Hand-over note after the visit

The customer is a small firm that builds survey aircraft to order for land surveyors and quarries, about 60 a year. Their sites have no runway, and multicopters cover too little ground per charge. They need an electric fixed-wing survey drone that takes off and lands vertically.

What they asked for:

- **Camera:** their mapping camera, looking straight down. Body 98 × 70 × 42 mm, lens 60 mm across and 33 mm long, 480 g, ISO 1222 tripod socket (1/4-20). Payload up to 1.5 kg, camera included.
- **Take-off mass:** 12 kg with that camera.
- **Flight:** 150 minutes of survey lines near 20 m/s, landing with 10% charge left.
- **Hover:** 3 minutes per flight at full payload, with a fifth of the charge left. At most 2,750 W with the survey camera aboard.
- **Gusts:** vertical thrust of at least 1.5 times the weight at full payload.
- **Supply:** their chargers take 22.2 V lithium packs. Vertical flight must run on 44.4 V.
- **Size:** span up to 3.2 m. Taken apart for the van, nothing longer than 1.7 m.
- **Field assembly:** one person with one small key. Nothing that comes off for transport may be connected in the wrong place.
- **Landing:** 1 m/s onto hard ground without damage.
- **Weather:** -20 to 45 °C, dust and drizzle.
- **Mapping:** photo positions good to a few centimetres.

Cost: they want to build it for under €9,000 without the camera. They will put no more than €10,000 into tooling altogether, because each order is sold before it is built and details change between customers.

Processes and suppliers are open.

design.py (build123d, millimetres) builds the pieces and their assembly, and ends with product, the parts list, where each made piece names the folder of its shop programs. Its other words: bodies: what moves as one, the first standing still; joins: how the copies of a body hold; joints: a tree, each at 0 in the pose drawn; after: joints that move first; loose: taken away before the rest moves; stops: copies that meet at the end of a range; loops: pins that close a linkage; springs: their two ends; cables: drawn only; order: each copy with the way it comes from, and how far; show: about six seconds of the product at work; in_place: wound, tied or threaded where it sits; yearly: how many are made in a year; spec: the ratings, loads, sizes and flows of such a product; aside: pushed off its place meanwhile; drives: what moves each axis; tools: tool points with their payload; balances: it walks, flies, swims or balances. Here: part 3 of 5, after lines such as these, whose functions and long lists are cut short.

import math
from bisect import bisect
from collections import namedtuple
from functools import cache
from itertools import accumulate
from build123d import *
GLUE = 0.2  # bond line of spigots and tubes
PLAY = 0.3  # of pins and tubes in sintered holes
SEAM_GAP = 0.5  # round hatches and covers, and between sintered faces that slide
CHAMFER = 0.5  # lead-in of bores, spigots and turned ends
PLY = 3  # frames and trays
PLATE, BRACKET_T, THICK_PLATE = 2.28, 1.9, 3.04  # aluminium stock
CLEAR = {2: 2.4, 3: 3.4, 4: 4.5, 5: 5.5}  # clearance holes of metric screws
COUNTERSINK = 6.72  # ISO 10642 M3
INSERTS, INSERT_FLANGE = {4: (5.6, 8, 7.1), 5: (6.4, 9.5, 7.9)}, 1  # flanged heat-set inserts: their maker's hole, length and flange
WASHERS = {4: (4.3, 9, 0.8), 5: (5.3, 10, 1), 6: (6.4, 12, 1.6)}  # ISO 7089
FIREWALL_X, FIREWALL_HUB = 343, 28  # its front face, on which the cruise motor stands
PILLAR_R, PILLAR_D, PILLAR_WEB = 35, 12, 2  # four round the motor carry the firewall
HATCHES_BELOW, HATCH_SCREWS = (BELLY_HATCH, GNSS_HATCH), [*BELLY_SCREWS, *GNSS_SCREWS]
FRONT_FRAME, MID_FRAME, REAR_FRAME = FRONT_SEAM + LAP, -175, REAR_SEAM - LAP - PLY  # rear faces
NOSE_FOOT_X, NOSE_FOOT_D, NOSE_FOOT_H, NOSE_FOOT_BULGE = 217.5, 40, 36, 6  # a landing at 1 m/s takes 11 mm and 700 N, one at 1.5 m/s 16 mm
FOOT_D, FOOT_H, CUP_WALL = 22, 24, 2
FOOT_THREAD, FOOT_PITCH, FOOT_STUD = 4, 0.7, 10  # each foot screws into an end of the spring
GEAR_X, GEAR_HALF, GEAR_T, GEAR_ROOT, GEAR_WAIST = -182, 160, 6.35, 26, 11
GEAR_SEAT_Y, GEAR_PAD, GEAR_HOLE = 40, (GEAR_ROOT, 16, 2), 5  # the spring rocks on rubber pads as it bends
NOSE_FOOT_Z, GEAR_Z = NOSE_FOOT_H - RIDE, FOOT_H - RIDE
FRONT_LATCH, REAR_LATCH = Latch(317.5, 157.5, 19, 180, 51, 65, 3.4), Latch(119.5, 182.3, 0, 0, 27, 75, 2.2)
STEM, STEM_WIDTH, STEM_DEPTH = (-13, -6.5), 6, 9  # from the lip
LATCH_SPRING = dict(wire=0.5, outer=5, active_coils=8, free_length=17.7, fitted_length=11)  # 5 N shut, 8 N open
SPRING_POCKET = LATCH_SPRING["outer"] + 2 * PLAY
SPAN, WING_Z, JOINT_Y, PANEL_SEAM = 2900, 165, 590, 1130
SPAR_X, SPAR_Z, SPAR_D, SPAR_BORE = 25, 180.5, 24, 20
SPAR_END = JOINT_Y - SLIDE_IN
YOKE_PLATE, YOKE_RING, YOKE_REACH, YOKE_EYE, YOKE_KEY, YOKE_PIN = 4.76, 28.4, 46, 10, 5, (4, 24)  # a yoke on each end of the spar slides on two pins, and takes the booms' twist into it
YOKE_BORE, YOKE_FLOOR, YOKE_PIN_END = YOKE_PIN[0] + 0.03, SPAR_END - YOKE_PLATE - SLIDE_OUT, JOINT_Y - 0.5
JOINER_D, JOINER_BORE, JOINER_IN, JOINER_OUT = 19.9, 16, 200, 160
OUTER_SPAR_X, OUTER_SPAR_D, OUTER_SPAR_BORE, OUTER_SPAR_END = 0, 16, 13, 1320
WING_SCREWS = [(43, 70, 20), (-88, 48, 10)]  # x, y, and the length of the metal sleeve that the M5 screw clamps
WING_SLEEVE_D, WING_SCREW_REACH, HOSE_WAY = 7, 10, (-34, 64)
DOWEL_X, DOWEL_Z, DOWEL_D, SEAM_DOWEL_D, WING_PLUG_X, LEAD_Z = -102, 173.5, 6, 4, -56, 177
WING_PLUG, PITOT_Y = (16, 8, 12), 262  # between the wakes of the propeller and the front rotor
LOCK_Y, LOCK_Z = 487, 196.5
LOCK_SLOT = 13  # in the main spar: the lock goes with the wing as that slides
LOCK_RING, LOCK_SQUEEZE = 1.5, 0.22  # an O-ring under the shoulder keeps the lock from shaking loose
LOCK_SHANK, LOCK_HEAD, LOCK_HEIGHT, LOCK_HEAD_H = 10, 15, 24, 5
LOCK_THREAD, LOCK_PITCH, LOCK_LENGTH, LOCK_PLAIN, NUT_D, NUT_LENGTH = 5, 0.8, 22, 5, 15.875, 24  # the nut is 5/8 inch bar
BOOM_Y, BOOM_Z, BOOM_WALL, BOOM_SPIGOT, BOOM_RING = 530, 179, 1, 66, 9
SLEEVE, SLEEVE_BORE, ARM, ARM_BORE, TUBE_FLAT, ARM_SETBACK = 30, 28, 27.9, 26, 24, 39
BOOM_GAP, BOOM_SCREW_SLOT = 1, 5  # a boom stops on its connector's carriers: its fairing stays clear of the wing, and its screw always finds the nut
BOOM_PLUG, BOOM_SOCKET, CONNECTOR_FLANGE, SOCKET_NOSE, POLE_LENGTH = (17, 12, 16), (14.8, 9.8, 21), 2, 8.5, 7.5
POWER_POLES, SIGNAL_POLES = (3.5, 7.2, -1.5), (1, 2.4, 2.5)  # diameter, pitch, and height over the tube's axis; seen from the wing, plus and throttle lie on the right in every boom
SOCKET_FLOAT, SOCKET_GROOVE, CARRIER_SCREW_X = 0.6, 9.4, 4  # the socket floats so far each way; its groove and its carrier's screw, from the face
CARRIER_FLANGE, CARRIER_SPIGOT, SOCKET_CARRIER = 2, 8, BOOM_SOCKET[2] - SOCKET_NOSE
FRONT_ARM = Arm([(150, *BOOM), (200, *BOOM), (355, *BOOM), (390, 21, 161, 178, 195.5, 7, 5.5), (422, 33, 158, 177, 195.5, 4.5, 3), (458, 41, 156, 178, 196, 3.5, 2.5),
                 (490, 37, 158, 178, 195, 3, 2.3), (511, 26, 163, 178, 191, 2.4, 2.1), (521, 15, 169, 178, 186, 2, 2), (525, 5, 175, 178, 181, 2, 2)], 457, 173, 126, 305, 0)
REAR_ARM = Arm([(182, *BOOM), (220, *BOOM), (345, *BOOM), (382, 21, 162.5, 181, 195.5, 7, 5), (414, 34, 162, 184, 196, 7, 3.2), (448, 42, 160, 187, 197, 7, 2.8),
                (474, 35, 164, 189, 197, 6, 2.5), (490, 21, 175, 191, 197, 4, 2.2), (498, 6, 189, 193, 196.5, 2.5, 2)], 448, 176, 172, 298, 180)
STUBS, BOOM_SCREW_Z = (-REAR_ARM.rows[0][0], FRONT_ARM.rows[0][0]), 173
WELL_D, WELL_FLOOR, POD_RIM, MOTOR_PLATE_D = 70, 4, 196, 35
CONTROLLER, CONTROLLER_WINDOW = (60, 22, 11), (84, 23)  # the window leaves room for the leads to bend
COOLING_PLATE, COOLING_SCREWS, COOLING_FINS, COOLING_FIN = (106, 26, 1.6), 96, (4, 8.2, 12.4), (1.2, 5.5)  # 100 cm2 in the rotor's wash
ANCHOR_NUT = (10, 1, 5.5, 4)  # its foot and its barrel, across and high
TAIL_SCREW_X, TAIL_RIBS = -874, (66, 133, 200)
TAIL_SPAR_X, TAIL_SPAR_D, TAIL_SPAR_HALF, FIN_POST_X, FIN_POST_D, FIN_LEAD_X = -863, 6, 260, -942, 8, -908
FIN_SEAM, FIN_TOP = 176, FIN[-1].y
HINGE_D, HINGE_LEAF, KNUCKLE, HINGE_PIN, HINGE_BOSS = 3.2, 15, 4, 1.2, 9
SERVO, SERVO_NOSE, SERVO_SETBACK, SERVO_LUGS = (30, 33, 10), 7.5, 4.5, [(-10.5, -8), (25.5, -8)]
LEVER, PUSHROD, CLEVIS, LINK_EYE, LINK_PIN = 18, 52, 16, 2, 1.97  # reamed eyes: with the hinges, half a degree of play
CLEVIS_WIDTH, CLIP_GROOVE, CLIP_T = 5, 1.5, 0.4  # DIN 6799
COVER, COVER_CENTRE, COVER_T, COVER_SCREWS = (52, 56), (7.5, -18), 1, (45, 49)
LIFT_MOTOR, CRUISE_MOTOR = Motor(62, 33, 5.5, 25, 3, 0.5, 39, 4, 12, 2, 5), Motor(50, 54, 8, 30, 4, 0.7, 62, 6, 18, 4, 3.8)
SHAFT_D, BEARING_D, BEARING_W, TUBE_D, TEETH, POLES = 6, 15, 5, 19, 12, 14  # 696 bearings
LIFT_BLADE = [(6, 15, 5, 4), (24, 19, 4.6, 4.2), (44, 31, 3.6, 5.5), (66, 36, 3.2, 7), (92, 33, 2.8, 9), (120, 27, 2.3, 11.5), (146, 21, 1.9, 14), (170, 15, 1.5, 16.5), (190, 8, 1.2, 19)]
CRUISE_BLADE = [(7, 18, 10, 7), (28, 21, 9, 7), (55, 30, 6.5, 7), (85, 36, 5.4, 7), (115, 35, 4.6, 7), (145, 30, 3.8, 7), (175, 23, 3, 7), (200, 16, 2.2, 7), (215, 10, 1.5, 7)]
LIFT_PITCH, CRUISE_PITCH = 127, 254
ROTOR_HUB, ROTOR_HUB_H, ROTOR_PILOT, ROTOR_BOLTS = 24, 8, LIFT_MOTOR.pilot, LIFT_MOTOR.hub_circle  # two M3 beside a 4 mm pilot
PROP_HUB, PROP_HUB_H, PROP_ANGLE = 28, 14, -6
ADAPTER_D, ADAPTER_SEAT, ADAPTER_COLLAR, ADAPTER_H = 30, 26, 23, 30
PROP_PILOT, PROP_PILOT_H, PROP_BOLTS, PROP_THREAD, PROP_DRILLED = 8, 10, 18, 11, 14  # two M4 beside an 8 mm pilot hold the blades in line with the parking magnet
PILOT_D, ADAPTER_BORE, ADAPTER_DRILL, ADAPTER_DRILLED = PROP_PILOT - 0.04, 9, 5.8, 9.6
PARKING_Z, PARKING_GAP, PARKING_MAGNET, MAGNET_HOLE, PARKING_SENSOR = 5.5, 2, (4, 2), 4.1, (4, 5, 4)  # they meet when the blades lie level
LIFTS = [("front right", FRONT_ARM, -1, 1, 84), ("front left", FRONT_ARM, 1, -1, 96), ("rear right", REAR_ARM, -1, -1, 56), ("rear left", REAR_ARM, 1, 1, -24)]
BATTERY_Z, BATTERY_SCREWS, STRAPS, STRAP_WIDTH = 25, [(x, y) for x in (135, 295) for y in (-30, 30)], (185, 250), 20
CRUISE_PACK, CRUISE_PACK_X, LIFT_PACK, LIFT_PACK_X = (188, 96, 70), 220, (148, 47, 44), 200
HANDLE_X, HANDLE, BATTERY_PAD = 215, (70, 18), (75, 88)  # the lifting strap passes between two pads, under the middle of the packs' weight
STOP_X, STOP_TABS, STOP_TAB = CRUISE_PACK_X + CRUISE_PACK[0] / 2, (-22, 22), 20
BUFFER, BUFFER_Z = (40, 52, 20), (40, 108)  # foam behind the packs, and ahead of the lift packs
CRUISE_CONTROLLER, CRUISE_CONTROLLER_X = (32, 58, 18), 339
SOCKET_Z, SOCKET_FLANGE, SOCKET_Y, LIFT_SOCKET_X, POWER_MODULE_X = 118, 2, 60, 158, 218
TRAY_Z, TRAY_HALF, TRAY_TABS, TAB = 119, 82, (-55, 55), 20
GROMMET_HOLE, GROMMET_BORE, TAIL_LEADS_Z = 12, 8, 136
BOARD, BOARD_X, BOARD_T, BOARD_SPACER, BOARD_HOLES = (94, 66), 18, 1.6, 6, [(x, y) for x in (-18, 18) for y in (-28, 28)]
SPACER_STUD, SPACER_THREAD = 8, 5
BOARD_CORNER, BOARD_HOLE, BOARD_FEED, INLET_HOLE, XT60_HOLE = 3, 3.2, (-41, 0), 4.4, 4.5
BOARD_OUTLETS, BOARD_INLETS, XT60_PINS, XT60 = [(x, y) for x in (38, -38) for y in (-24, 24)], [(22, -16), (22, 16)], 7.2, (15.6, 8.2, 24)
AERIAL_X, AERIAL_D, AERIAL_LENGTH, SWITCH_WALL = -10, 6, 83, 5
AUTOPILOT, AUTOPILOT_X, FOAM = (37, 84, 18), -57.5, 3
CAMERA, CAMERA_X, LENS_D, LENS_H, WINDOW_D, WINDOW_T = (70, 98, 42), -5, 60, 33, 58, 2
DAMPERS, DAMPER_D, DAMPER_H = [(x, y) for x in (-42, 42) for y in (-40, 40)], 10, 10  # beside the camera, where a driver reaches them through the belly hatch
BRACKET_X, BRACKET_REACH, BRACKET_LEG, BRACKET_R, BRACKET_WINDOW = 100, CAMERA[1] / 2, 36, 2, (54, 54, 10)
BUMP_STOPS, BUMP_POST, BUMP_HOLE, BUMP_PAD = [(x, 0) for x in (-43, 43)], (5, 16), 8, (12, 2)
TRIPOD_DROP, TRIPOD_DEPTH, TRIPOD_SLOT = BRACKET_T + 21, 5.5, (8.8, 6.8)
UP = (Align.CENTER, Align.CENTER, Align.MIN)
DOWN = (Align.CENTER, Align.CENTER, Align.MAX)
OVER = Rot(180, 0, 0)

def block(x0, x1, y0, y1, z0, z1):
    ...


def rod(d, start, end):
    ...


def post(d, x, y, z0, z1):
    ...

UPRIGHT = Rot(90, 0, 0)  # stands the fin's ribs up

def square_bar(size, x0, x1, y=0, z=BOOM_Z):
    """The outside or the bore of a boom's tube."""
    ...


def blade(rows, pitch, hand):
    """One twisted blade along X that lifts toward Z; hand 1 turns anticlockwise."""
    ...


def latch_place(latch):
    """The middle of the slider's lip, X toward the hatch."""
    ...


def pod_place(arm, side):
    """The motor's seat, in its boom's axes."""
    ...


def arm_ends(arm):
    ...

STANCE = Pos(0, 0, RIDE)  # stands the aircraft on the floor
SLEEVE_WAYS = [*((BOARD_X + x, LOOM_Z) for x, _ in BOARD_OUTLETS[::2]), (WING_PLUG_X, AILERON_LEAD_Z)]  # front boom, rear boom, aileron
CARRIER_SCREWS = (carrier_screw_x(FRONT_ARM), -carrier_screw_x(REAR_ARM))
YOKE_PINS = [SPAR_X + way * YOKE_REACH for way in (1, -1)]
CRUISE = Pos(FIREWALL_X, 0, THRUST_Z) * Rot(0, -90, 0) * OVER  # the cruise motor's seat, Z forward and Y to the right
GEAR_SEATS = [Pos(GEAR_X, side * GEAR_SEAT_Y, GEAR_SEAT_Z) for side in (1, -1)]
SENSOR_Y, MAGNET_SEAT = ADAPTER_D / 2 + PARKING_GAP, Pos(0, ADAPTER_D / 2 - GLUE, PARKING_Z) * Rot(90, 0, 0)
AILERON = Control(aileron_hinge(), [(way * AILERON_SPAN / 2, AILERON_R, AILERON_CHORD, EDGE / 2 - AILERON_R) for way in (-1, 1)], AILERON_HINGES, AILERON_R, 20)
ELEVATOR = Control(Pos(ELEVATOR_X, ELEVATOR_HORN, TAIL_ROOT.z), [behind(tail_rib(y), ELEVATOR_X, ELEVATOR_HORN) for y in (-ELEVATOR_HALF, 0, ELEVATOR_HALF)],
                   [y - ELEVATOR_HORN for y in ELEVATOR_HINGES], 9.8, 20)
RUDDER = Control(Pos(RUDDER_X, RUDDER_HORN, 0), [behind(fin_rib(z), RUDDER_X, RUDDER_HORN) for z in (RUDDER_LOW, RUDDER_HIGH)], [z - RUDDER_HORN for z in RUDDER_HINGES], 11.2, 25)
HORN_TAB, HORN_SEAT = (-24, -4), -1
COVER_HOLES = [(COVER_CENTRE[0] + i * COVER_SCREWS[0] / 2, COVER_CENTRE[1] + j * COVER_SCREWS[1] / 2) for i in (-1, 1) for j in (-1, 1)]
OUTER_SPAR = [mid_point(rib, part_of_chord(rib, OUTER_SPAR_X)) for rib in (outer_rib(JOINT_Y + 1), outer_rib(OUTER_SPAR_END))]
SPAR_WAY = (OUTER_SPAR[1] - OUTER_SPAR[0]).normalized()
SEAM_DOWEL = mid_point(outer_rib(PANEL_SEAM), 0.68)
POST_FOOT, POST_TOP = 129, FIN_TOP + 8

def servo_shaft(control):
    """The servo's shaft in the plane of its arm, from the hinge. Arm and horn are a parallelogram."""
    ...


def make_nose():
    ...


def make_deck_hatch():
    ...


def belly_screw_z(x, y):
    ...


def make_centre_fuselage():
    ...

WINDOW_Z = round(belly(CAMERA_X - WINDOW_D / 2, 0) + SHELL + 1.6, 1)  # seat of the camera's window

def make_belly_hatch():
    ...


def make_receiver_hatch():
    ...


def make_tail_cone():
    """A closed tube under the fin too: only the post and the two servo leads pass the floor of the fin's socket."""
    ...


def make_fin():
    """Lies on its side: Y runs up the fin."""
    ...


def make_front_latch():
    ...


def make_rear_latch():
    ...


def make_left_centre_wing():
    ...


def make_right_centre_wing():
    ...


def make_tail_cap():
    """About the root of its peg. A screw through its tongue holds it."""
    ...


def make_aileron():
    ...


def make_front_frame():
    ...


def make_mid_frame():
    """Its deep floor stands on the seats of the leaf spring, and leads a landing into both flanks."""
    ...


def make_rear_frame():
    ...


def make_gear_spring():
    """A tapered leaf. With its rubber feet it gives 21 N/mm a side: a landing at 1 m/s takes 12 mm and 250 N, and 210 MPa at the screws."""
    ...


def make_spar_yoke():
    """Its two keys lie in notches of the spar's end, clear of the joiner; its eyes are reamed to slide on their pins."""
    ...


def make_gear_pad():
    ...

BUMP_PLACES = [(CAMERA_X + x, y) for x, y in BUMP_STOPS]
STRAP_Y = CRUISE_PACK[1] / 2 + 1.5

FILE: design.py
def make_battery_tray():
    with BuildPart() as tray:
        with BuildSketch() as plan:
            Polygon((118, -50), (150, -57), (275, -57), (318, -49), (357, -31), (357, 31), (318, 49), (275, 57), (150, 57), (118, 50), align=None)
            fillet(plan.vertices(), 6)
            with Locations(*[(x, side * STRAP_Y) for x in STRAPS for side in (1, -1)]):
                RectangleRounded(STRAP_WIDTH + 2, 4, 1, mode=Mode.SUBTRACT)
            with Locations(*[(STOP_X + PLY / 2, y) for y in STOP_TABS]):
                Rectangle(PLY + 0.2, STOP_TAB + 0.2, mode=Mode.SUBTRACT)
            with Locations(*[(NOSE_FOOT_X + way * 58, 0) for way in (1, -1)]):
                RectangleRounded(40, 36, 12, mode=Mode.SUBTRACT)
        extrude(amount=PLY)
        with Locations(*[(x, y, PLY) for x, y in BATTERY_SCREWS]):
            CounterSinkHole(CLEAR[3] / 2, COUNTERSINK / 2, counter_sink_angle=90)
    return tray.part


def make_battery_stop():
    with BuildPart() as stop:
        with BuildSketch() as plan:
            Rectangle(76, 22, align=(Align.CENTER, Align.MIN))
            fillet(plan.vertices().group_by(Axis.Y)[-1], 8)
            with Locations(*[(y, 0) for y in STOP_TABS]):
                Rectangle(STOP_TAB, 2 * PLY)
        extrude(amount=PLY)
    return stop.part


def make_firewall():
    """Four M4 on a 30 mm circle. Its arms leave the openings of the motor's base free."""
    with BuildPart() as firewall:
        with BuildSketch() as plan:
            Circle(FIREWALL_HUB / 2)
            with PolarLocations(0, 2, 45, 180):
                SlotCenterToCenter(2 * PILLAR_R, PILLAR_D)
            fillet([v for v in plan.vertices() if math.hypot(v.X, v.Y) < FIREWALL_HUB / 2 + 1 and min(abs(v.X), abs(v.Y)) > 1], 3)
            Circle(6.5, mode=Mode.SUBTRACT)
            for r in (CRUISE_MOTOR.circle / 2, PILLAR_R):
                with PolarLocations(r, 4, 45):
                    Circle(CLEAR[4] / 2, mode=Mode.SUBTRACT)
        extrude(amount=THICK_PLATE)
    return firewall.part


def make_motor_plate():
    """Four M3 on a 25 mm circle."""
    with BuildPart() as plate:
        add(washer(13, MOTOR_PLATE_D, PLATE))
        with PolarLocations(LIFT_MOTOR.circle / 2, 4, 45):
            Cylinder(CLEAR[3] / 2, PLATE, align=UP, mode=Mode.SUBTRACT)
    return plate.part


def cooling_section():
    """A heat sink's profile, across and high; its flat back lies on z = 0."""
    (_, wide, base), (thick, high) = COOLING_PLATE, COOLING_FIN
    comb = [(y + way * thick / 2, z) for y in COOLING_FINS for way, z in ((-1, -base), (-1, -base - high), (1, -base - high), (1, -base))]
    side = [*comb[:-1], (wide / 2, 0)]
    return [*side, *((-y, z) for y, z in reversed(side))]


def make_cooling_plate():
    with BuildPart() as plate:
        with BuildSketch(Plane.YZ) as section:
            Polygon(*cooling_section(), align=None)
            fillet(section.vertices(), CHAMFER)
        extrude(amount=COOLING_PLATE[0] / 2, both=True)
        with GridLocations(COOLING_SCREWS, 0, 2, 1):
            Cylinder(CLEAR[3] / 2, 2 * COOLING_PLATE[2], align=DOWN, mode=Mode.SUBTRACT)
    return plate.part


def make_rotor_clamp():
    with BuildPart() as clamp:
        with BuildSketch():
            Circle(ROTOR_HUB / 2 - 1)
            with GridLocations(ROTOR_BOLTS, 0, 2, 1):
                Circle(CLEAR[3] / 2, mode=Mode.SUBTRACT)
        extrude(amount=THICK_PLATE)
    return clamp.part


def washer(bore, d, t):
    with BuildPart() as ring:
        Cylinder(d / 2, t, align=UP)
        Cylinder(bore / 2, t, align=UP, mode=Mode.SUBTRACT)
    return ring.part


def make_propeller_washer():
    with BuildPart() as plate:
        with BuildSketch():
            Circle(PROP_HUB / 2 - 0.5)
            with GridLocations(PROP_BOLTS, 0, 2, 1):
                Circle(CLEAR[4] / 2, mode=Mode.SUBTRACT)
        extrude(amount=PLATE)
    return plate.part


def make_horn():
    """About the hinge line, and about its own middle plane."""
    with BuildPart() as horn:
        with BuildSketch() as plan:
            Polygon((HORN_TAB[1], HORN_SEAT), (HORN_TAB[0], HORN_SEAT), (HORN_TAB[0], -7), (-1, -LEVER - 3.4), (4.6, -LEVER - 0.6), (HORN_TAB[1], -6.5), align=None)
            fillet([v for v in plan.vertices() if v.Y < -LEVER], 2)
            with Locations((0, -LEVER)):
                Circle(LINK_EYE / 2, mode=Mode.SUBTRACT)
        extrude(amount=BRACKET_T / 2, both=True)
    return horn.part


def make_servo_cover():
    """About the servo's shaft, and about its own middle plane."""
    with BuildPart() as cover:
        with BuildSketch():
            with Locations(COVER_CENTRE):
                RectangleRounded(*COVER, 3.2)
            with Locations(*COVER_HOLES):
                Circle(CLEAR[2] / 2, mode=Mode.SUBTRACT)
            SlotOverall(17, 3.6, mode=Mode.SUBTRACT)
        extrude(amount=COVER_T / 2, both=True)
    return cover.part


def make_camera_window():
    with BuildPart() as window:
        Cylinder(WINDOW_D / 2 + 3, WINDOW_T, align=UP)
    return window.part


def make_damping_pad():
    with BuildPart() as pad:
        with BuildSketch():
            RectangleRounded(AUTOPILOT[0] - 4, AUTOPILOT[1] - 12, 4)
            with Locations((BUMP_PLACES[0][0] - AUTOPILOT_X, 0)):  # over a bump stop's screw
                Circle(3.5, mode=Mode.SUBTRACT)
        extrude(amount=FOAM)
    return pad.part


def make_bump_pad():
    return washer(BUMP_POST[0], *BUMP_PAD)


def make_battery_pad():
    """Keeps the pack from sliding. Two of the tray's screws are reached through it, by notches in its outer end."""
    with BuildPart() as pad:
        with BuildSketch():
            with Locations((STRAP_WIDTH / 2 + 2, 0)):
                RectangleRounded(*BATTERY_PAD, 6, align=(Align.MIN, Align.CENTER))
            with Locations(*[(x - HANDLE_X + 6, y) for x, y in BATTERY_SCREWS[2:]]):
                SlotCenterToCenter(12, 8, mode=Mode.SUBTRACT)
        extrude(amount=FOAM)
    return pad.part


def make_pack_buffer():
    with BuildPart() as buffer:
        with BuildSketch():
            RectangleRounded(*BUFFER[:2], 3)
        extrude(amount=BUFFER[2])
    return buffer.part


def make_camera_bracket():
    """Its top on z = 0; the leg takes the camera's 1/4-20 screw."""
    t, r = BRACKET_T, BRACKET_R
    with BuildPart() as bracket:
        with BuildSketch(Plane.YZ) as side:
            Polygon((BRACKET_REACH, 0), (-BRACKET_REACH - t, 0), (-BRACKET_REACH - t, -BRACKET_LEG), (-BRACKET_REACH, -BRACKET_LEG), (-BRACKET_REACH, -t), (BRACKET_REACH, -t), align=None)
            fillet(side.vertices().sort_by_distance((-BRACKET_REACH - t, 0, 0))[0], r + t)
            fillet(side.vertices().sort_by_distance((-BRACKET_REACH, -t, 0))[0], r)
        extrude(amount=BRACKET_X / 2, both=True)
        with BuildSketch():
            with Locations(*DAMPERS):
                Circle(CLEAR[3] / 2)
            with Locations(*BUMP_STOPS):
                Circle(BUMP_HOLE / 2)
            RectangleRounded(*BRACKET_WINDOW)
        extrude(amount=-t, mode=Mode.SUBTRACT)
        with BuildSketch(Plane.XZ.offset(BRACKET_REACH)):
            with Locations((0, -TRIPOD_DROP)):
                SlotOverall(*TRIPOD_SLOT, rotation=90)
        extrude(amount=t, mode=Mode.SUBTRACT)
    return bracket.part


def make_power_board():
    with BuildPart() as board:
        with BuildSketch():
            RectangleRounded(*BOARD, BOARD_CORNER)
            with Locations(*BOARD_HOLES):
                Circle(BOARD_HOLE / 2, mode=Mode.SUBTRACT)
            with Locations(*BOARD_INLETS):
                Circle(INLET_HOLE / 2, mode=Mode.SUBTRACT)
            with Locations(*BOARD_OUTLETS), GridLocations(XT60_PINS, 0, 2, 1):
                Circle(XT60_HOLE / 2, mode=Mode.SUBTRACT)
        extrude(amount=BOARD_T)
    return board.part


# ---------------------------------------------------------------- turned and coiled pieces


def turned(profile):
    with BuildPart() as piece:
        with BuildSketch(Plane.XZ):
            Polygon(*profile, align=None)
        revolve(axis=Axis.Z)
    return piece.part


def make_propeller_adapter():
    """Four M3 on an 18 mm circle bolt it to the motor's bell, over the 6 mm shaft. The propeller has an 8 mm pilot and two M4; the parking magnet lies in its flank."""
    r, top, bore, drill = PILOT_D / 2, ADAPTER_H + PROP_PILOT_H, CRUISE_MOTOR.pilot / 2, ADAPTER_DRILL / 2
    with BuildPart() as adapter:
        add(turned([(0, ADAPTER_DRILLED + 0.6 * drill), (drill, ADAPTER_DRILLED), (drill, ADAPTER_BORE), (bore, ADAPTER_BORE), (bore, CHAMFER), (bore + CHAMFER, 0), (ADAPTER_D / 2 - CHAMFER, 0),
                    (ADAPTER_D / 2, CHAMFER), (ADAPTER_D / 2, ADAPTER_COLLAR), (ADAPTER_SEAT / 2, ADAPTER_H), (r, ADAPTER_H), (r, top - CHAMFER), (r - CHAMFER, top), (0, top)]))
        with Locations((0, 0, ADAPTER_H)), PolarLocations(CRUISE_MOTOR.hub_circle / 2, 4, 45):
            CounterSinkHole(CLEAR[3] / 2, COUNTERSINK / 2, ADAPTER_H, 90)
        with Locations((0, 0, ADAPTER_H)), GridLocations(PROP_BOLTS, 0, 2, 1):
            add(turned([(0, 0), (2, 0), (2, -PROP_THREAD), (1.65, -PROP_THREAD), (1.65, -PROP_DRILLED), (0, -PROP_DRILLED - 1)]), mode=Mode.SUBTRACT)
        add(MAGNET_SEAT * turned([(0, -1), (MAGNET_HOLE / 2, -1), (MAGNET_HOLE / 2, PARKING_MAGNET[1]), (0, PARKING_MAGNET[1] + 0.3 * MAGNET_HOLE)]), mode=Mode.SUBTRACT)
    return adapter.part


def make_wing_lock():
    """A knurled hand screw, M5. Its shoulder stands on z = 0."""
    r, neck, head = LOCK_THREAD / 2, LOCK_HEIGHT - LOCK_HEAD_H, LOCK_HEAD / 2
    return turned([(0, -LOCK_LENGTH), (r - CHAMFER, -LOCK_LENGTH), (r, CHAMFER - LOCK_LENGTH), (r, 0), (LOCK_SHANK / 2, 0), (LOCK_SHANK / 2, neck - head + LOCK_SHANK / 2), (head, neck),
                   (head, LOCK_HEIGHT - CHAMFER), (head - CHAMFER, LOCK_HEIGHT), (0, LOCK_HEIGHT)])


def make_joiner_nut():
    r, half = NUT_D / 2, NUT_LENGTH / 2
    with BuildPart() as nut:
        add(turned([(0, -half), (r - CHAMFER, -half), (r, CHAMFER - half), (r, half - CHAMFER), (r - CHAMFER, half), (0, half)]))
        add(rod(LOCK_THREAD, (-10, 0, 0), (10, 0, 0)), mode=Mode.SUBTRACT)
    return nut.part


def make_latch_spring():
    return washer(LATCH_SPRING["outer"] - 2 * LATCH_SPRING["wire"], LATCH_SPRING["outer"], LATCH_SPRING["fitted_length"])


# ---------------------------------------------------------------- bought: carbon tubes


def make_main_spar():
    with BuildPart() as spar:
        add(rod(SPAR_D, (0, -SPAR_END, 0), (0, SPAR_END, 0)))
        add(rod(SPAR_BORE, (0, -JOINT_Y, 0), (0, JOINT_Y, 0)), mode=Mode.SUBTRACT)
        with BuildSketch():
            with GridLocations(0, 2 * LOCK_Y, 1, 2):
                SlotOverall(LOCK_SLOT, CLEAR[LOCK_THREAD], rotation=90)
        extrude(amount=SPAR_D, mode=Mode.SUBTRACT)
        with GridLocations(0, 2 * SPAR_END, 1, 2):  # notches for the yokes' keys
            Box(2 * SPAR_D, 2 * YOKE_PLATE, YOKE_KEY + GLUE, mode=Mode.SUBTRACT)
    return spar.part


def make_wing_joiner():
    with BuildPart() as joiner:
        add(rod(JOINER_D, (0, -JOINER_IN, 0), (0, JOINER_OUT, 0)))
        chamfer(joiner.edges().filter_by(GeomType.CIRCLE), 0.8)
        add([rod(JOINER_BORE, (0, -JOINER_IN, 0), (0, JOINER_OUT, 0)), post(CLEAR[LOCK_THREAD], 0, LOCK_Y - JOINT_Y, 0, JOINER_D)], mode=Mode.SUBTRACT)
    return joiner.part


def make_boom_sleeve():
    """Cut alike in both flanks, so that it serves either side. The spar passes it without touching."""
    with BuildPart() as sleeve:
        add(square_bar(SLEEVE, *STUBS))
        add(square_bar(SLEEVE_BORE, *STUBS), mode=Mode.SUBTRACT)
        with BuildSketch(Plane.XZ):
            with Locations((SPAR_X, SPAR_Z)):
                Circle(SPAR_D / 2 + 2 * GLUE)
            with Locations(*SLEEVE_WAYS):
                Circle(GROMMET_HOLE / 2)
            with Locations((FRONT_ARM.screw, BOOM_SCREW_Z), (-REAR_ARM.screw, BOOM_SCREW_Z)):
                SlotOverall(BOOM_SCREW_SLOT, CLEAR[3])
        extrude(amount=SLEEVE, both=True, mode=Mode.SUBTRACT)
        add([post(CLEAR[3], x, 0, BOOM_Z - SLEEVE, BOOM_Z) for x in CARRIER_SCREWS], mode=Mode.SUBTRACT)
    return sleeve.part


def boom_arm(arm):
    with BuildPart() as tube:
        add(square_bar(ARM, *arm_ends(arm)))
        chamfer(tube.edges().group_by(Axis.X)[0], CHAMFER)
        add(square_bar(ARM_BORE, *arm_ends(arm)), mode=Mode.SUBTRACT)
        add(rod(CLEAR[3], (arm.screw, -ARM, BOOM_SCREW_Z), (arm.screw, ARM, BOOM_SCREW_Z)), mode=Mode.SUBTRACT)
        with BuildSketch(Plane.XY.offset(BOOM_Z)):
            with Locations((arm.controller, 0)):
                RectangleRounded(*CONTROLLER_WINDOW, 6)
                with GridLocations(COOLING_SCREWS, 0, 2, 1):
                    Circle(CLEAR[3] / 2)
        extrude(amount=-ARM, mode=Mode.SUBTRACT)
    return tube.part


def make_outer_spar():
    return washer(OUTER_SPAR_BORE, OUTER_SPAR_D, round((OUTER_SPAR[1] - OUTER_SPAR[0]).length))


def make_tail_spar():
    return washer(TAIL_SPAR_D - 2, TAIL_SPAR_D, 2 * TAIL_SPAR_HALF)


def make_fin_post():
    return washer(FIN_POST_D - 2, FIN_POST_D, POST_TOP - POST_FOOT)


# ---------------------------------------------------------------- bought: motors, on their mounting face

CAP_T, YOKE_T, MAGNET_T, BELL_HUB, COIL_T = 3, 1.5, 2.4, 23, 1.7


def hub_bolts(motor):
    return PolarLocations(motor.hub_circle / 2, motor.hub_bolts).local_locations


def bearing_places(motor):
    return 2, motor.h - CAP_T - 3.3 - BEARING_W


def motor_base(motor):
    low, high = bearing_places(motor)
    with BuildPart() as base:
        Cylinder(motor.d / 2 - 3, motor.base, align=UP)
        with PolarLocations(motor.d / 2 - 3, 4, 90):  # cooling openings; the leads leave through one
            Cylinder(motor.d / 7, motor.base, align=UP, mode=Mode.SUBTRACT)
        with PolarLocations(motor.circle / 2, 4, 45):
            Cylinder(motor.bolt / 2, motor.base, align=UP, mode=Mode.SUBTRACT)
        Cylinder(TUBE_D / 2, high + BEARING_W, align=UP)
        add([post(BEARING_D - 2, 0, 0, 0, motor.h), post(BEARING_D, 0, 0, 0, low + BEARING_W), post(BEARING_D, 0, 0, high, motor.h)], mode=Mode.SUBTRACT)
    return base.part


def stator_stack(motor):
    return motor.base + 3.5, motor.h - CAP_T - 3.5


def motor_stator(motor):
    (low, high), tip = stator_stack(motor), motor.d / 2 - YOKE_T - MAGNET_T - 0.5
    root, coil = TUBE_D / 2 + 3, motor.tooth + 2 * COIL_T
    coil_foot = coil / 2 / math.tan(math.pi / TEETH) + 0.4  # clear of its neighbours
    with BuildPart() as stator:
        with BuildSketch(Plane.XY.offset(low)):
            Circle(tip)
            Circle(tip - 1.4, mode=Mode.SUBTRACT)
            with PolarLocations(tip, TEETH, 180 / TEETH):
                Rectangle(5, 2, mode=Mode.SUBTRACT)
            Circle(root)
            with PolarLocations((root + tip) / 2 - 0.6, TEETH):
                Rectangle(tip - root, motor.tooth)
            Circle(TUBE_D / 2, mode=Mode.SUBTRACT)
        extrude(amount=high - low)
        for k in range(TEETH):  # coils
            with BuildSketch(Plane.YZ.rotated((0, 0, 360 / TEETH * k)).offset(coil_foot)):
                with Locations((0, (low + high) / 2)):
                    SlotOverall(high - low + 5, coil, rotation=90)
            extrude(amount=tip - 2 - coil_foot)
    return stator.part


def motor_bell(motor):
    r, under = motor.d / 2, motor.h - CAP_T
    with BuildPart() as bell:
        add(turned([(SHAFT_D / 2, under - 3.2), (4.4, under - 3.2), (4.4, under - 2.8), (BELL_HUB / 2, under - 2.8), (BELL_HUB / 2, under), (r - YOKE_T, under), (r - YOKE_T, motor.base + 1),
                    (r, motor.base + 1), (r, motor.h - 2), (r - 3, motor.h), (SHAFT_D / 2, motor.h)]))
        with BuildSketch(Plane.XY.offset(under)):  # windows between six spokes
            Circle(r - 6)
            Circle(13.5, mode=Mode.SUBTRACT)
            with PolarLocations(r / 2, 6):
                Rectangle(r, 8, mode=Mode.SUBTRACT)
        extrude(amount=CAP_T, mode=Mode.SUBTRACT)
        add([bolt * post(3, 0, 0, 0, motor.h) for bolt in hub_bolts(motor)], mode=Mode.SUBTRACT)
    return bell.part


def motor_magnets(motor):
    (low, high), r = stator_stack(motor), motor.d / 2 - YOKE_T
    with BuildPart() as magnets:
        with BuildSketch(Plane.XY.offset(low - 0.5)):
            Circle(r - 0.4)
            with PolarLocations(r, POLES):
                Rectangle(8, 2.4, mode=Mode.SUBTRACT)
            Circle(r - MAGNET_T, mode=Mode.SUBTRACT)
        extrude(amount=high - low + 1)
        add(Pos(0, 0, low - 0.5) * washer(2 * r - 1, 2 * r, high - low + 1))
    return magnets.part


def motor_shaft(motor):
    low = bearing_places(motor)[0]
    with BuildPart() as shaft:
        add([post(SHAFT_D - 0.01, 0, 0, 0.5, motor.h), post(8.8, 0, 0, low - 0.9, low - 0.1)])  # with its retaining clip
        add(post(motor.pilot - 0.03, 0, 0, motor.h, motor.shaft_end))
    return shaft.part


def make_motor_bearing():
    with BuildPart() as bearing:
        add(washer(SHAFT_D, BEARING_D, BEARING_W))
        add([Pos(0, 0, z) * washer(8.9, 13, 0.4) for z in (0, BEARING_W - 0.4)], mode=Mode.SUBTRACT)  # shields
    return bearing.part


def two_blades(rows, pitch, hand, hub, high, bore):
    with BuildPart() as propeller:
        Cylinder(hub / 2, high, align=UP)
        with PolarLocations(0, 2):
            add(blade(rows, pitch, hand))
        Cylinder(bore / 2, high, align=UP, mode=Mode.SUBTRACT)
    return propeller.part


def lift_rotor(hand):
    with BuildPart() as rotor:
        add(two_blades(LIFT_BLADE, LIFT_PITCH, hand, ROTOR_HUB, ROTOR_HUB_H, ROTOR_PILOT))
        with GridLocations(ROTOR_BOLTS, 0, 2, 1):
            Cylinder(1.6, ROTOR_HUB_H, align=UP, mode=Mode.SUBTRACT)
    return rotor.part


def make_cruise_propeller():
    with BuildPart() as propeller:
        add(two_blades(CRUISE_BLADE, CRUISE_PITCH, -1, PROP_HUB, PROP_HUB_H, PROP_PILOT))
        with GridLocations(0, PROP_BOLTS, 1, 2):
            Cylinder(2.1, PROP_HUB_H, align=UP, mode=Mode.SUBTRACT)
    return propeller.part


# ---------------------------------------------------------------- bought: servos, hinges and links


def make_hinge_root():
    """The fixed leaf of a hinge point, with its fork and pin."""
    with BuildPart() as root:
        add([rod(KNUCKLE, (0, -KNUCKLE / 2, 0), (0, KNUCKLE / 2, 0)), block(0, 3.5, -KNUCKLE / 2, KNUCKLE / 2, -HINGE_D / 2 - 0.1, HINGE_D / 2 + 0.1)])
        add(Pos(2.5, 0, 0) * Rot(0, 90, 0) * pin(HINGE_D, HINGE_LEAF - 2.5))
        add(block(-3, KNUCKLE / 2 + 0.2, -0.85, 0.85, -3, 3), mode=Mode.SUBTRACT)
        add(rod(HINGE_PIN - 0.03, (0, -1, 0), (0, 1, 0)))
    return root.part


def make_hinge_leaf():
    with BuildPart() as leaf:
        add([rod(KNUCKLE, (0, -0.8, 0), (0, 0.8, 0)), block(-3.5, 0, -0.8, 0.8, -1.3, 1.3)])
        add(Pos(-2.5, 0, 0) * Rot(0, -90, 0) * pin(HINGE_D, HINGE_LEAF - 2.5))
        add(rod(HINGE_PIN, (0, -1, 0), (0, 1, 0)), mode=Mode.SUBTRACT)
    return leaf.part


def make_servo_case():
    """About its shaft, which points along Y; the arm lies in y = 0."""
    long, high, thick = SERVO
    with BuildPart() as case:
        add(block(-SERVO_NOSE, long - SERVO_NOSE, -SERVO_SETBACK - high, -SERVO_SETBACK, -thick / 2, thick / 2))
        fillet(case.edges().filter_by(Axis.Y), 1.2)
        for x, y in SERVO_LUGS:
            add(block(x - 3.1, x + 3.1, y - SERVO_SETBACK - 3, y - SERVO_SETBACK + 3, -1, 1))
            add(post(CLEAR[2], x, y - SERVO_SETBACK, -1, 1), mode=Mode.SUBTRACT)
        add(rod(5, (0, -SERVO_SETBACK - 9, 0), (0, 0, 0)), mode=Mode.SUBTRACT)
    return case.part


def make_servo_arm():
    with BuildPart() as arm:
        with BuildSketch(Plane.XZ):
            Circle(3.6)
            with Locations((0, -LEVER / 2)):
                SlotCenterToCenter(LEVER, 5, rotation=90)
            with Locations((0, -LEVER)):
                Circle(LINK_EYE / 2, mode=Mode.SUBTRACT)
        extrude(amount=BRACKET_T / 2, both=True)
        add([rod(6.6, (0, 0.1 - SERVO_SETBACK, 0), (0, 0, 0)), rod(4.95, (0, -SERVO_SETBACK - 8.9, 0), (0, 0, 0))])
    return arm.part


def make_clevis():
    """About its pin; the rod screws in along X."""
    with BuildPart() as clevis:
        with BuildSketch(Plane.XZ):
            with Locations((3.2, 0)):
                SlotOverall(11, 4.6)
            Circle(LINK_EYE / 2, mode=Mode.SUBTRACT)
        extrude(amount=CLEVIS_WIDTH / 2, both=True)
        add(rod(4, (7, 0, 0), (CLEVIS, 0, 0)))
        add([block(-3, 6.5, -1.15, 1.15, -3, 3), rod(2, (9, 0, 0), (CLEVIS, 0, 0))], mode=Mode.SUBTRACT)
    return clevis.part


def make_clevis_pin():
    """Its head bears on z = 0."""
    r, groove = LINK_PIN / 2, -CLEVIS_WIDTH - 0.05
    return turned([(0, groove - 1.25), (r - 0.2, groove - 1.25), (r, groove - 1.05), (r, groove - CLIP_T - 0.05), (CLIP_GROOVE / 2, groove - CLIP_T - 0.05), (CLIP_GROOVE / 2, groove),
                   (r, groove), (r, 0), (1.75, 0), (1.75, 0.8), (0, 0.8)])


def make_clevis_clip():
    with BuildPart() as clip:
        add(washer(CLIP_GROOVE, 4, CLIP_T))
        add(block(0, 3, -0.63, 0.63, 0, CLIP_T), mode=Mode.SUBTRACT)
    return clip.part


PUSHROD_THREAD = PUSHROD - 2 * CLEVIS + 10


def pin(d, length, edge=0.1):
    with BuildPart() as dowel:
        Cylinder(d / 2, length, align=UP)
        chamfer(dowel.edges().filter_by(GeomType.CIRCLE), edge * d)
    return dowel.part


# ---------------------------------------------------------------- bought: packs, controllers and avionics


def case(size, corner=3, edge=0.8):
    with BuildPart() as unit:
        with BuildSketch():
            RectangleRounded(size[0], size[1], corner)
        extrude(amount=size[2])
        chamfer(unit.edges().group_by(Axis.Z)[-1], edge)
    return unit.part


def pack(size):
    with BuildPart() as cells:
        Box(*size, align=UP)
        fillet(cells.edges().filter_by(Axis.X), 3)
    return cells.part


def make_lift_controller():
    """Sealed. Its transistors lie on the flat heat spreader at z = 0, which goes on the cooling plate."""
    long, wide, high = CONTROLLER
    with BuildPart() as unit:
        add(case((long - 4, wide - 2, 2), 2, 0.3))
        add(Pos(0, 0, 1.5) * case((long, wide, high - 1.5), 2, 0.5))
    return unit.part


def make_cruise_controller():
    """Sealed, under a finned heat spreader in the gills' air."""
    long, wide, high = CRUISE_CONTROLLER
    with BuildPart() as unit:
        add(case(CRUISE_CONTROLLER, 2, 0.5))
        with Locations((-long / 2, 0, high - 4)):
            with GridLocations(0, 4, 1, 12):
                Box(long - 12, 2.5, 4, align=(Align.MIN, Align.CENTER, Align.MIN), mode=Mode.SUBTRACT)
    return unit.part


def make_autopilot():
    long, wide, high = AUTOPILOT
    with BuildPart() as unit:
        add(case(AUTOPILOT))
        with Locations((0, 0, high - 1)):
            with GridLocations(0, 10.5, 1, 4):  # servo and controller sockets
                Box(28, 8, 2, align=UP, mode=Mode.SUBTRACT)
        with Locations((-long / 2, 0, high / 2)):
            with GridLocations(0, 12, 1, 6):  # keyed plugs of the sensors and radios
                Box(1.6, 9, 6, mode=Mode.SUBTRACT)
    return unit.part


def puck(d, high, edge):
    with BuildPart() as unit:
        Cylinder(d / 2, high, align=UP)
        fillet(unit.edges().sort_by(Axis.Z)[-1], edge)
    return unit.part


RADIO, RECEIVER, REGULATOR, AIRSPEED = (44, 28, 15), (40, 22, 9), (40, 22, 10), (24, 20, 12)


def make_telemetry_radio():
    with BuildPart() as radio:
        add(case(RADIO))
        add(post(AERIAL_D, AERIAL_X, 0, -AERIAL_LENGTH, 1))  # its quarter-wave aerial hangs through the tray
    return radio.part


def battery_socket(kind):
    """For a panel: the flange bears on z = 0, and the socket opens upward."""
    with BuildPart() as socket:
        Box(*kind.body, align=DOWN)
        with BuildSketch():
            RectangleRounded(kind.screws + 8, kind.body[1], 3)
            with GridLocations(kind.screws, 0, 2, 1):
                Circle(1.6, mode=Mode.SUBTRACT)
        extrude(amount=SOCKET_FLANGE)
        with Locations((0, 0, SOCKET_FLANGE)):
            Box(kind.plug[0] - 1.9, kind.plug[1] - 1.9, 8, align=DOWN, mode=Mode.SUBTRACT)
    return socket.part


def battery_plug(kind):
    with BuildPart() as plug:
        add(case(kind.plug, 2))
        Box(kind.plug[0] - 2, kind.plug[1] - 2, 8, align=DOWN)
        chamfer(plug.edges().group_by(Axis.Z)[0], 0.6)
    return plug.part


def make_boom_connector():
    """An XT60 socket on the board and the wing's plug, which pulls off it, as one solid"""
    long, wide, high = XT60
    with BuildPart() as pair:
        add(case(XT60, 1.2, 0.4))
        with Locations((0, 0, high / 2)):
            Box(long + 1, wide + 1, 1, mode=Mode.SUBTRACT)
            Box(long - 1.2, wide - 1.2, 1)
        with GridLocations(XT60_PINS, 0, 2, 1):
            Cylinder(XT60_HOLE / 2 - 0.1, 3, align=DOWN)
    return pair.part


def boom_poles(play=0):
    with BuildSketch() as poles:
        for d, pitch, z in (POWER_POLES, SIGNAL_POLES):
            with Locations((0, z)), GridLocations(pitch, 0, 2, 1):
                Circle((d + play) / 2)
    return poles.sketch


def socket_nose(play=0):
    """Two corners are cut off, so that it mates one way up only."""
    with BuildSketch() as nose:
        Rectangle(BOOM_SOCKET[0] + play, BOOM_SOCKET[1] + play)
        chamfer(nose.vertices().group_by(Axis.Y)[-1], 3)
    return nose.sketch


def make_boom_socket():
    """About its carrier's face. Its flange floats in the carrier's groove."""
    wide, high, long = BOOM_SOCKET
    with BuildPart() as socket:
        with BuildSketch(Plane.YZ.offset(SOCKET_NOSE)):
            add(socket_nose())
        extrude(amount=-long)
        chamfer(socket.edges().group_by(Axis.X)[-1], 1)
        with Locations((-SOCKET_GROOVE, 0, 0)):
            Box(CONNECTOR_FLANGE, SLEEVE_BORE - 2 * SOCKET_FLOAT, high + 2 * CONNECTOR_FLANGE)
        with BuildSketch(Plane.YZ.offset(SOCKET_NOSE)):
            add(boom_poles(0.1))
        extrude(amount=-POLE_LENGTH - 1, mode=Mode.SUBTRACT)
        chamfer(socket.edges().group_by(Axis.X)[-1].filter_by(GeomType.CIRCLE), PLAY)
    return socket.part

def make_boom_plug():
    """About its carrier's face; its flange stops on the carrier's back. The poles stand 1.5 inside the shroud."""
    (wide, high, long), floor = BOOM_PLUG, SOCKET_NOSE + 0.5
    with BuildPart() as plug:
        Box(long, wide, high, align=(Align.MIN, Align.CENTER, Align.CENTER))
        with Locations((CARRIER_FLANGE + CARRIER_SPIGOT, 0, 0)):
            Box(CONNECTOR_FLANGE, wide + 2, high + 2, align=(Align.MIN, Align.CENTER, Align.CENTER))
        with BuildSketch(Plane.YZ):
            add(socket_nose(GLUE))
        extrude(amount=floor, mode=Mode.SUBTRACT)
        with BuildSketch(Plane.YZ.offset(floor)):
            add(boom_poles())
        extrude(amount=-POLE_LENGTH)
        chamfer(plug.edges().filter_by(GeomType.CIRCLE).group_by(Axis.X)[0], PLAY)
    return plug.part


def wing_connector(male):
    """Three poles that meet as the outer wing slides home; its face lies on z = 0."""
    with BuildPart() as half:
        Box(*WING_PLUG, align=UP)
        with GridLocations(4, 0, 3, 1):
            Cylinder(0.75 if male else 0.8, 5 if male else 6, align=DOWN if male else UP, mode=Mode.ADD if male else Mode.SUBTRACT)
    return half.part


def make_arming_switch():
    return turned([(0, -18), (6, -18), (6, 0), (7.5, 0), (7.5, 1.2), (6.8, 2), (4.5, 2), (4.5, 3.5), (0, 3.5)])


def make_pitot():
    """The flange bears on z = 0; the hose pushes on at the top of the mast."""
    with BuildPart() as pitot:
        with BuildSketch(Plane.XY.offset(-19)):
            SlotOverall(16, 6)
        extrude(amount=35)
        with BuildSketch():
            SlotOverall(26, 14)
        extrude(amount=-1.2)
        add(rod(5, (0, 0, -15), (66, 0, -15)))
        add(rod(1.5, (50, 0, -15), (66, 0, -15)), mode=Mode.SUBTRACT)
    return pitot.part


TRIPOD_SOCKET = [(0, depth - CAMERA[1] / 2, -TRIPOD_DROP) for depth in (0, TRIPOD_DEPTH)]


def make_camera():
    """Below the bracket's top, looking down."""
    with BuildPart() as camera:
        with Locations((0, 0, -BRACKET_T)):
            Box(*CAMERA, align=DOWN)
        fillet(camera.edges(), 3)
        low = -BRACKET_T - CAMERA[2]
        add([post(LENS_D, 0, 0, low - LENS_H + 8, low), post(LENS_D - 6, 0, 0, low - LENS_H, low)])
        add([post(40, 0, 0, low - LENS_H, low - LENS_H + 3), rod(6.35, *TRIPOD_SOCKET)], mode=Mode.SUBTRACT)
    return camera.part


def make_damper():
    with BuildPart() as damper:
        add(turned([(0, 0), (DAMPER_D / 2, 0), (DAMPER_D / 2, 2), (3.8, DAMPER_H / 2), (DAMPER_D / 2, DAMPER_H - 2), (DAMPER_D / 2, DAMPER_H), (0, DAMPER_H)]))
        add([post(3, 0, 0, 0, 4.7), post(3, 0, 0, DAMPER_H - 4.7, DAMPER_H)], mode=Mode.SUBTRACT)
    return damper.part


def strap_loop(low, high):
    wide = CRUISE_PACK[1] + 0.1
    with BuildSketch() as loop:
        with Locations((0, (low + high) / 2)):
            RectangleRounded(wide + 2.4, high - low + 2.4, 2)
            RectangleRounded(wide, high - low, 0.8, mode=Mode.SUBTRACT)
    return loop.sketch


def make_battery_strap():
    """Round the packs and under the tray, whose top is z = 0."""
    with BuildPart() as strap:
        with BuildSketch(Plane.YZ):
            add(strap_loop(-PLY, FOAM + CRUISE_PACK[2] + LIFT_PACK[2]))
        extrude(amount=STRAP_WIDTH / 2, both=True)
    return strap.part


def make_lifting_strap():
    """Binds the three packs, whose underside is z = 0; they go in and out by its handle."""
    (wide, high), top = HANDLE, CRUISE_PACK[2] + LIFT_PACK[2]
    with BuildPart() as strap:
        with BuildSketch(Plane.YZ):
            with Locations((0, top)):
                RectangleRounded(wide + 2.4, 2 * high + 2.4, 13.2)
                RectangleRounded(wide, 2 * high, 12, mode=Mode.SUBTRACT)
                Rectangle(2 * wide, 2 * high, align=(Align.CENTER, Align.MAX), mode=Mode.SUBTRACT)
            add(strap_loop(0, top))
        extrude(amount=STRAP_WIDTH / 2, both=True)
    return strap.part


# ---------------------------------------------------------------- bought: standard parts


def screw(d, length, head, key):
    """head: its outline from the shank outward and up."""
    tip, top = 0.12 * d, head[-1][1]
    with BuildPart() as fastener:
        add(turned([(0, -length), (d / 2 - tip, -length), (d / 2, tip - length), *head, (0, top)]))
        with BuildSketch(Plane.XY.offset(top)):
            RegularPolygon(key / 2, 6, major_radius=False)
        extrude(amount=-0.35 * d, mode=Mode.SUBTRACT)
    return fastener.part


def cap_screw(d, length):
    r, key = {3: (2.75, 2.5), 4: (3.5, 3), 5: (4.25, 4), 6.35: (4.75, 4.76)}[d]
    return screw(d, length, [(d / 2, 0), (r, 0), (r, 0.9 * d), (r - 0.08 * d, d)], key)


def button_screw(length, d=3):
    r, high, key = {3: (2.85, 1.65, 2), 4: (3.8, 2.2, 2.5)}[d]
    return screw(d, length, [(d / 2, 0), (r, 0), (r, 0.15 * high), (0.91 * r, 0.4 * high), (0.45 * r, high)], key)


def countersunk_screw(length):
    return screw(3, length, [(1.5, -1.86), (3.36, 0)], 2)


def tapping_screw(d, length):
    r, high = {2.2: (2.1, 1.8), 2.9: (2.8, 2.4)}[d]
    with BuildPart() as fastener:
        add(turned([(0, -length), (0.2, -length), (d / 2, 0.8 * d - length), (d / 2, 0), (r, 0), (r, 0.58 * high), (0.67 * r, high), (0, high)]))
        with Locations((0, 0, high)):
            with PolarLocations(0, 2, angular_range=180):
                Box(r, 0.2 * d, 0.5 * high, align=DOWN, mode=Mode.SUBTRACT)
    return fastener.part


def nut(d, across, high):
    with BuildPart() as fastener:
        with BuildSketch():
            RegularPolygon(across / 2, 6, major_radius=False)
            Circle(d / 2, mode=Mode.SUBTRACT)
        extrude(amount=high)
        add(turned([(0, 0), (across / 2, 0), (0.6 * across, 0.1 * across), (0.6 * across, high - 0.1 * across), (across / 2, high), (0, high)]), mode=Mode.INTERSECT)
    return fastener.part


def lock_nut(d, across, high, total):
    with BuildPart() as fastener:
        add(nut(d, across, high))
        add(turned([(d / 2, high), (0.47 * across, high), (0.47 * across, (high + total) / 2), (0.4 * across, total), (d / 2, total)]))  # collar with the nylon ring
    return fastener.part


def insert(d, length):
    return turned([(d / 2, 0), (d / 2, -length), (d / 2 + 0.5, -length), (d / 2 + 0.5, 0)])


def flanged_insert(d):
    """Drawn at the size of its hole, without the knurls, which melt 0.35 into the wall"""
    hole, length, flange = INSERTS[d]
    return turned([(d / 2, 0), (d / 2, -length), (hole / 2, -length), (hole / 2, -INSERT_FLANGE), (flange / 2, -INSERT_FLANGE), (flange / 2, 0)])


def make_anchor_nut():
    """Its foot is bonded on z = 0."""
    foot, low, barrel, high = ANCHOR_NUT
    return turned([(1.5, 0), (foot / 2, 0), (foot / 2, low), (barrel / 2, low), (barrel / 2, high), (1.5, high)])


def make_board_spacer():
    """A hexagonal standoff, with its stud downward."""
    with BuildPart() as spacer:
        with BuildSketch():
            RegularPolygon(2.75, 6, major_radius=False)
        extrude(amount=BOARD_SPACER)
        add(post(3, 0, 0, -SPACER_STUD, 0))
        add(post(3, 0, 0, BOARD_SPACER - SPACER_THREAD, BOARD_SPACER), mode=Mode.SUBTRACT)
    return spacer.part


def grommet(panel):
    """Its flange bears on z = 0; the cone is pushed through the panel."""
    bore, seat = GROMMET_BORE / 2, GROMMET_HOLE / 2
    return turned([(bore, -panel - 2), (seat - 0.5, -panel - 2), (seat + 0.6, -panel - 0.5), (seat + 0.6, -panel), (seat, -panel), (seat, 0), (seat + 1.5, 0), (seat + 1.5, 1.5), (bore, 1.5)])


def make_lock_ring():
    with BuildPart() as ring:
        Torus((LOCK_THREAD + LOCK_RING) / 2, LOCK_RING / 2)
    return ring.part


def make_belly_foot():
    """The rubber is vulcanised on the stud's plate, which bears on z = 0."""
    return turned([(0, FOOT_STUD), (FOOT_THREAD / 2, FOOT_STUD), (FOOT_THREAD / 2, 0), (FOOT_D / 2, 0), (0.42 * FOOT_D, -FOOT_H), (0, -FOOT_H)])


def make_nose_foot():
    r = NOSE_FOOT_D / 2
    return turned([(0, 0), (r, 0), (r, 6 - NOSE_FOOT_H), (r - 4, -NOSE_FOOT_H), (0, -NOSE_FOOT_H)])


# ---------------------------------------------------------------- where the copies stand

ALONG_X, ALONG_Y, AGAINST_Y = Rot(0, 90, 0), Rot(-90, 0, 0), Rot(90, 0, 0)


def other_side(place, even="y"):
    """The place on the right of a piece that is symmetric in that axis of its own."""
    plane, flip = Plane(place), lambda v: Vector(v.X, -v.Y, v.Z)
    return Plane(flip(plane.origin), x_dir=flip(plane.x_dir) * (-1 if even == "x" else 1), z_dir=flip(plane.z_dir) * (-1 if even == "z" else 1)).location


def both(place, even="y"):
    return [place, other_side(place, even)]


def across(x):
    """A frame whose rear face stands at x."""
    return Plane.YZ.offset(x).location


def pointing(start, way):
    return Plane(start, z_dir=way).location


def on_controls(local, even="y"):
    """One place on each of left aileron, right aileron, elevator and rudder."""
    return [*both(AILERON.place * local(AILERON), even), ELEVATOR.place * local(ELEVATOR), UPRIGHT * RUDDER.place * local(RUDDER)]


def in_bays(*locals_, even="y"):
    """Each of these places in each of the four servo bays, bay by bay."""
    return [place for bay in zip(*(on_controls(lambda control: servo_shaft(control) * local, even) for local in locals_)) for place in bay]


def on_links(*locals_):
    """The same along each pushrod, from the horn's eye toward the servo."""
    eye = lambda control: Pos(0, 0, -LEVER) * Rot(0, -math.degrees(math.asin(servo_shaft(control).position.Z / PUSHROD)), 0)
    return [place for link in zip(*(on_controls(lambda control: eye(control) * local) for local in locals_)) for place in link]


CONTROLS, CONTROL_KINDS = ["left aileron", "right aileron", "elevator", "rudder"], [AILERON, AILERON, ELEVATOR, RUDDER]
HINGES = on_controls(lambda control: Pos())
HINGE_POINTS = [(hinge * Pos(0, y, 0), control) for hinge, control in zip(HINGES, CONTROL_KINDS) for y in control.hinges]
LINK_PINS = on_links(*(Pos(x, CLEVIS_WIDTH / 2, 0) * ALONG_Y for x in (0, PUSHROD)))
BOOMS = [Pos(0, side * BOOM_Y, 0) * Rot(0, 0, arm.heading) for _, arm, side, _, _ in LIFTS]
PODS = [boom * pod_place(arm, side) for boom, (_, arm, side, _, _) in zip(BOOMS, LIFTS)]
BELLS = [pod * Rot(0, 0, angle - arm.heading) for pod, (_, arm, _, _, angle) in zip(PODS, LIFTS)]
COOLERS = [boom * Pos(lift[1].controller, 0, BOOM_Z - ARM / 2) for boom, lift in zip(BOOMS, LIFTS)]
COUPLINGS = [boom * Pos(arm_ends(lift[1])[0] - CARRIER_FLANGE, 0, BOOM_Z) for boom, lift in zip(BOOMS, LIFTS)]  # where the carriers' faces meet
CODINGS = [coupling * Rot(90 * k, 0, 0) for k, coupling in enumerate(COUPLINGS)]
CARRIER_SEATS = [coupling * Pos(-CARRIER_SCREW_X, 0, -SLEEVE_BORE / 2) * OVER for coupling in COUPLINGS]
SLEEVE_GROMMETS = [pointing((x, side * (BOOM_Y + out * SLEEVE_BORE / 2), z), (0, -side * out, 0)) for side in (1, -1) for (x, z), out in (*((way, -1) for way in SLEEVE_WAYS), (SLEEVE_WAYS[-1], 1))]
BOOM_SCREWS = [pointing(((boom * Pos(arm.screw, 0, 0)).position.X, side * (BOOM_Y - SLEEVE / 2), BOOM_SCREW_Z), (0, -side, 0)) for boom, (_, arm, side, _, _) in zip(BOOMS, LIFTS)]
ANCHORS = [place for cooler, screw_place in zip(COOLERS, BOOM_SCREWS) for place in (
    *(cooler * Pos(way * COOLING_SCREWS / 2, 0, (ARM - ARM_BORE) / 2) for way in (-1, 1)), screw_place * Pos(0, 0, (ARM_BORE - SLEEVE) / 2) * OVER)]
ADAPTER = CRUISE * Rot(0, 0, PROP_ANGLE) * Pos(0, 0, CRUISE_MOTOR.h)
CRUISE_ROTOR = CRUISE * Rot(0, 0, PROP_ANGLE + 45)
PROPELLER = ADAPTER * Pos(0, 0, ADAPTER_H) * Rot(0, 0, 90)  # its blades in line with the parking magnet
LATCHES = [latch_place(latch) for latch in (FRONT_LATCH, REAR_LATCH)]
KEEPER = Pos(sum(STEM) / 2, 0, -STEM_DEPTH - SEAM_GAP) * OVER
SPRING_Z = -SPRING_POCKET / 2
WING_BOLTS = [(Pos(x, side * y, WING_Z), length) for x, y, length in WING_SCREWS for side in (1, -1)]
WING_WASHERS = [place * Pos(0, 0, length) for place, length in WING_BOLTS]
TAIL_BOLT = Pos(TAIL_SCREW_X, 0, FIN_TOP)
BOARD_Z = TRAY_Z + BOARD_SPACER
BRACKET = Pos(CAMERA_X, 0, TRAY_Z - PLY - DAMPER_H)
TRIPOD = BRACKET * Pos(0, -BRACKET_REACH - BRACKET_T, -TRIPOD_DROP) * AGAINST_Y
BUMPS = [Pos(x, y, TRAY_Z - PLY - BUMP_POST[1]) for x, y in BUMP_PLACES]
LIFT_PACK_Z = BATTERY_Z + FOAM + CRUISE_PACK[2]
SOCKETS, MODULE = [Pos(LIFT_SOCKET_X, side * SOCKET_Y, SOCKET_Z) for side in (-1, 1)], Pos(POWER_MODULE_X, -SOCKET_Y, SOCKET_Z)
BUFFERS = [*(Pos(FRONT_FRAME + PLY + BUFFER[0] / 2, 0, z) for z in BUFFER_Z), Pos(LIFT_PACK_X + (LIFT_PACK[0] + BUFFER[0]) / 2, 0, LIFT_PACK_Z)]


def bolt_circle(motor):
    return PolarLocations(motor.circle / 2, 4, 45).local_locations


if __name__ == "__main__":
    aileron, tail_cap = make_aileron(), make_tail_cap()
    lift_base, lift_stator, lift_bell, lift_magnets, lift_shaft = (part(LIFT_MOTOR) for part in (motor_base, motor_stator, motor_bell, motor_magnets, motor_shaft))
    bearing, anticlockwise, clockwise = make_motor_bearing(), lift_rotor(1), lift_rotor(-1)

    def each(piece, places):
        return [STANCE * place * piece for place in places]

    assembly = Compound(children=[
        STANCE * make_centre_fuselage(),  # Centre fuselage-1
        STANCE * make_nose(),  # Nose-1
        STANCE * make_tail_cone(),  # Tail cone-1
        STANCE * UPRIGHT * make_fin(),  # Fin-1
        STANCE * Pos(FIN_POST_X, 0, POST_FOOT) * make_fin_post(),  # Fin post-1
        STANCE * across(FRONT_FRAME) * make_front_frame(),  # Front frame-1
        STANCE * across(MID_FRAME) * make_mid_frame(),  # Mid frame-1
        STANCE * across(REAR_FRAME) * make_rear_frame(),  # Rear frame-1
        STANCE * Pos(GEAR_X, 0, GEAR_Z) * make_gear_spring(),  # Gear spring-1
        *each(make_gear_pad(), [seat * OVER for seat in GEAR_SEATS]),  # Gear pad
        *each(flanged_insert(4), [seat * OVER for seat in GEAR_SEATS]),  # Gear insert
        *each(button_screw(16, 4), both(Pos(GEAR_X, GEAR_SEAT_Y, GEAR_Z) * OVER)),  # Gear screw
        *each(make_belly_foot(), both(Pos(GEAR_X, GEAR_HALF, GEAR_Z))),  # Belly foot
        STANCE * Pos(NOSE_FOOT_X, 0, NOSE_FOOT_Z) * make_nose_foot(),  # Nose foot-1
        STANCE * make_deck_hatch(),  # Deck hatch-1
        STANCE * LATCHES[0] * make_front_latch(),  # Front latch-1
        STANCE * LATCHES[1] * make_rear_latch(),  # Rear latch-1
        *each(make_latch_spring(), [latch * Pos(STEM[0], 0, SPRING_Z) * Rot(0, -90, 0) for latch in LATCHES]),  # Latch spring
        *each(washer(3.2, 9, 0.8), [latch * KEEPER for latch in LATCHES]),  # Latch washer
        *each(tapping_screw(2.9, 9.5), [latch * KEEPER * Pos(0, 0, 0.8) for latch in LATCHES]),  # Latch screw
        STANCE * make_belly_hatch(),  # Belly hatch-1
        STANCE * Pos(CAMERA_X, 0, WINDOW_Z) * make_camera_window(),  # Camera window-1
        STANCE * make_receiver_hatch(),  # Receiver hatch-1
        *each(insert(3, 6), [Pos(x, y, belly_screw_z(x, y) + 3) * OVER for x, y in HATCH_SCREWS]),  # Hatch insert
        *each(button_screw(8), [Pos(x, y, belly_screw_z(x, y)) * OVER for x, y in HATCH_SCREWS]),  # Hatch screw
        STANCE * make_left_centre_wing(),  # Left centre wing-1
        STANCE * make_right_centre_wing(),  # Right centre wing-1
        STANCE * Pos(SPAR_X, 0, SPAR_Z) * make_main_spar(),  # Main spar-1
        *each(make_spar_yoke(), both(Pos(SPAR_X, SPAR_END, SPAR_Z) * AGAINST_Y)),  # Spar yoke
        *each(pin(*YOKE_PIN), [pointing((x, side * YOKE_PIN_END, SPAR_Z), (0, -side, 0)) for side in (1, -1) for x in YOKE_PINS]),  # Yoke pin
        *each(pin(SEAM_DOWEL_D, 16), [Pos(DOWEL_X, -8, DOWEL_Z) * ALONG_Y, *both(pointing(SEAM_DOWEL - SPAR_WAY * 8, SPAR_WAY))]),  # Seam dowel
        *each(flanged_insert(5), [place for place, _ in WING_BOLTS]),  # Wing insert
        *each(washer(WASHERS[5][0], WING_SLEEVE_D, WING_SCREWS[0][2]), [place for place, _ in WING_BOLTS[:2]]),  # Front wing sleeve
        *each(washer(WASHERS[5][0], WING_SLEEVE_D, WING_SCREWS[1][2]), [place for place, _ in WING_BOLTS[2:]]),  # Rear wing sleeve
        *each(washer(*WASHERS[5]), WING_WASHERS),  # Wing washer
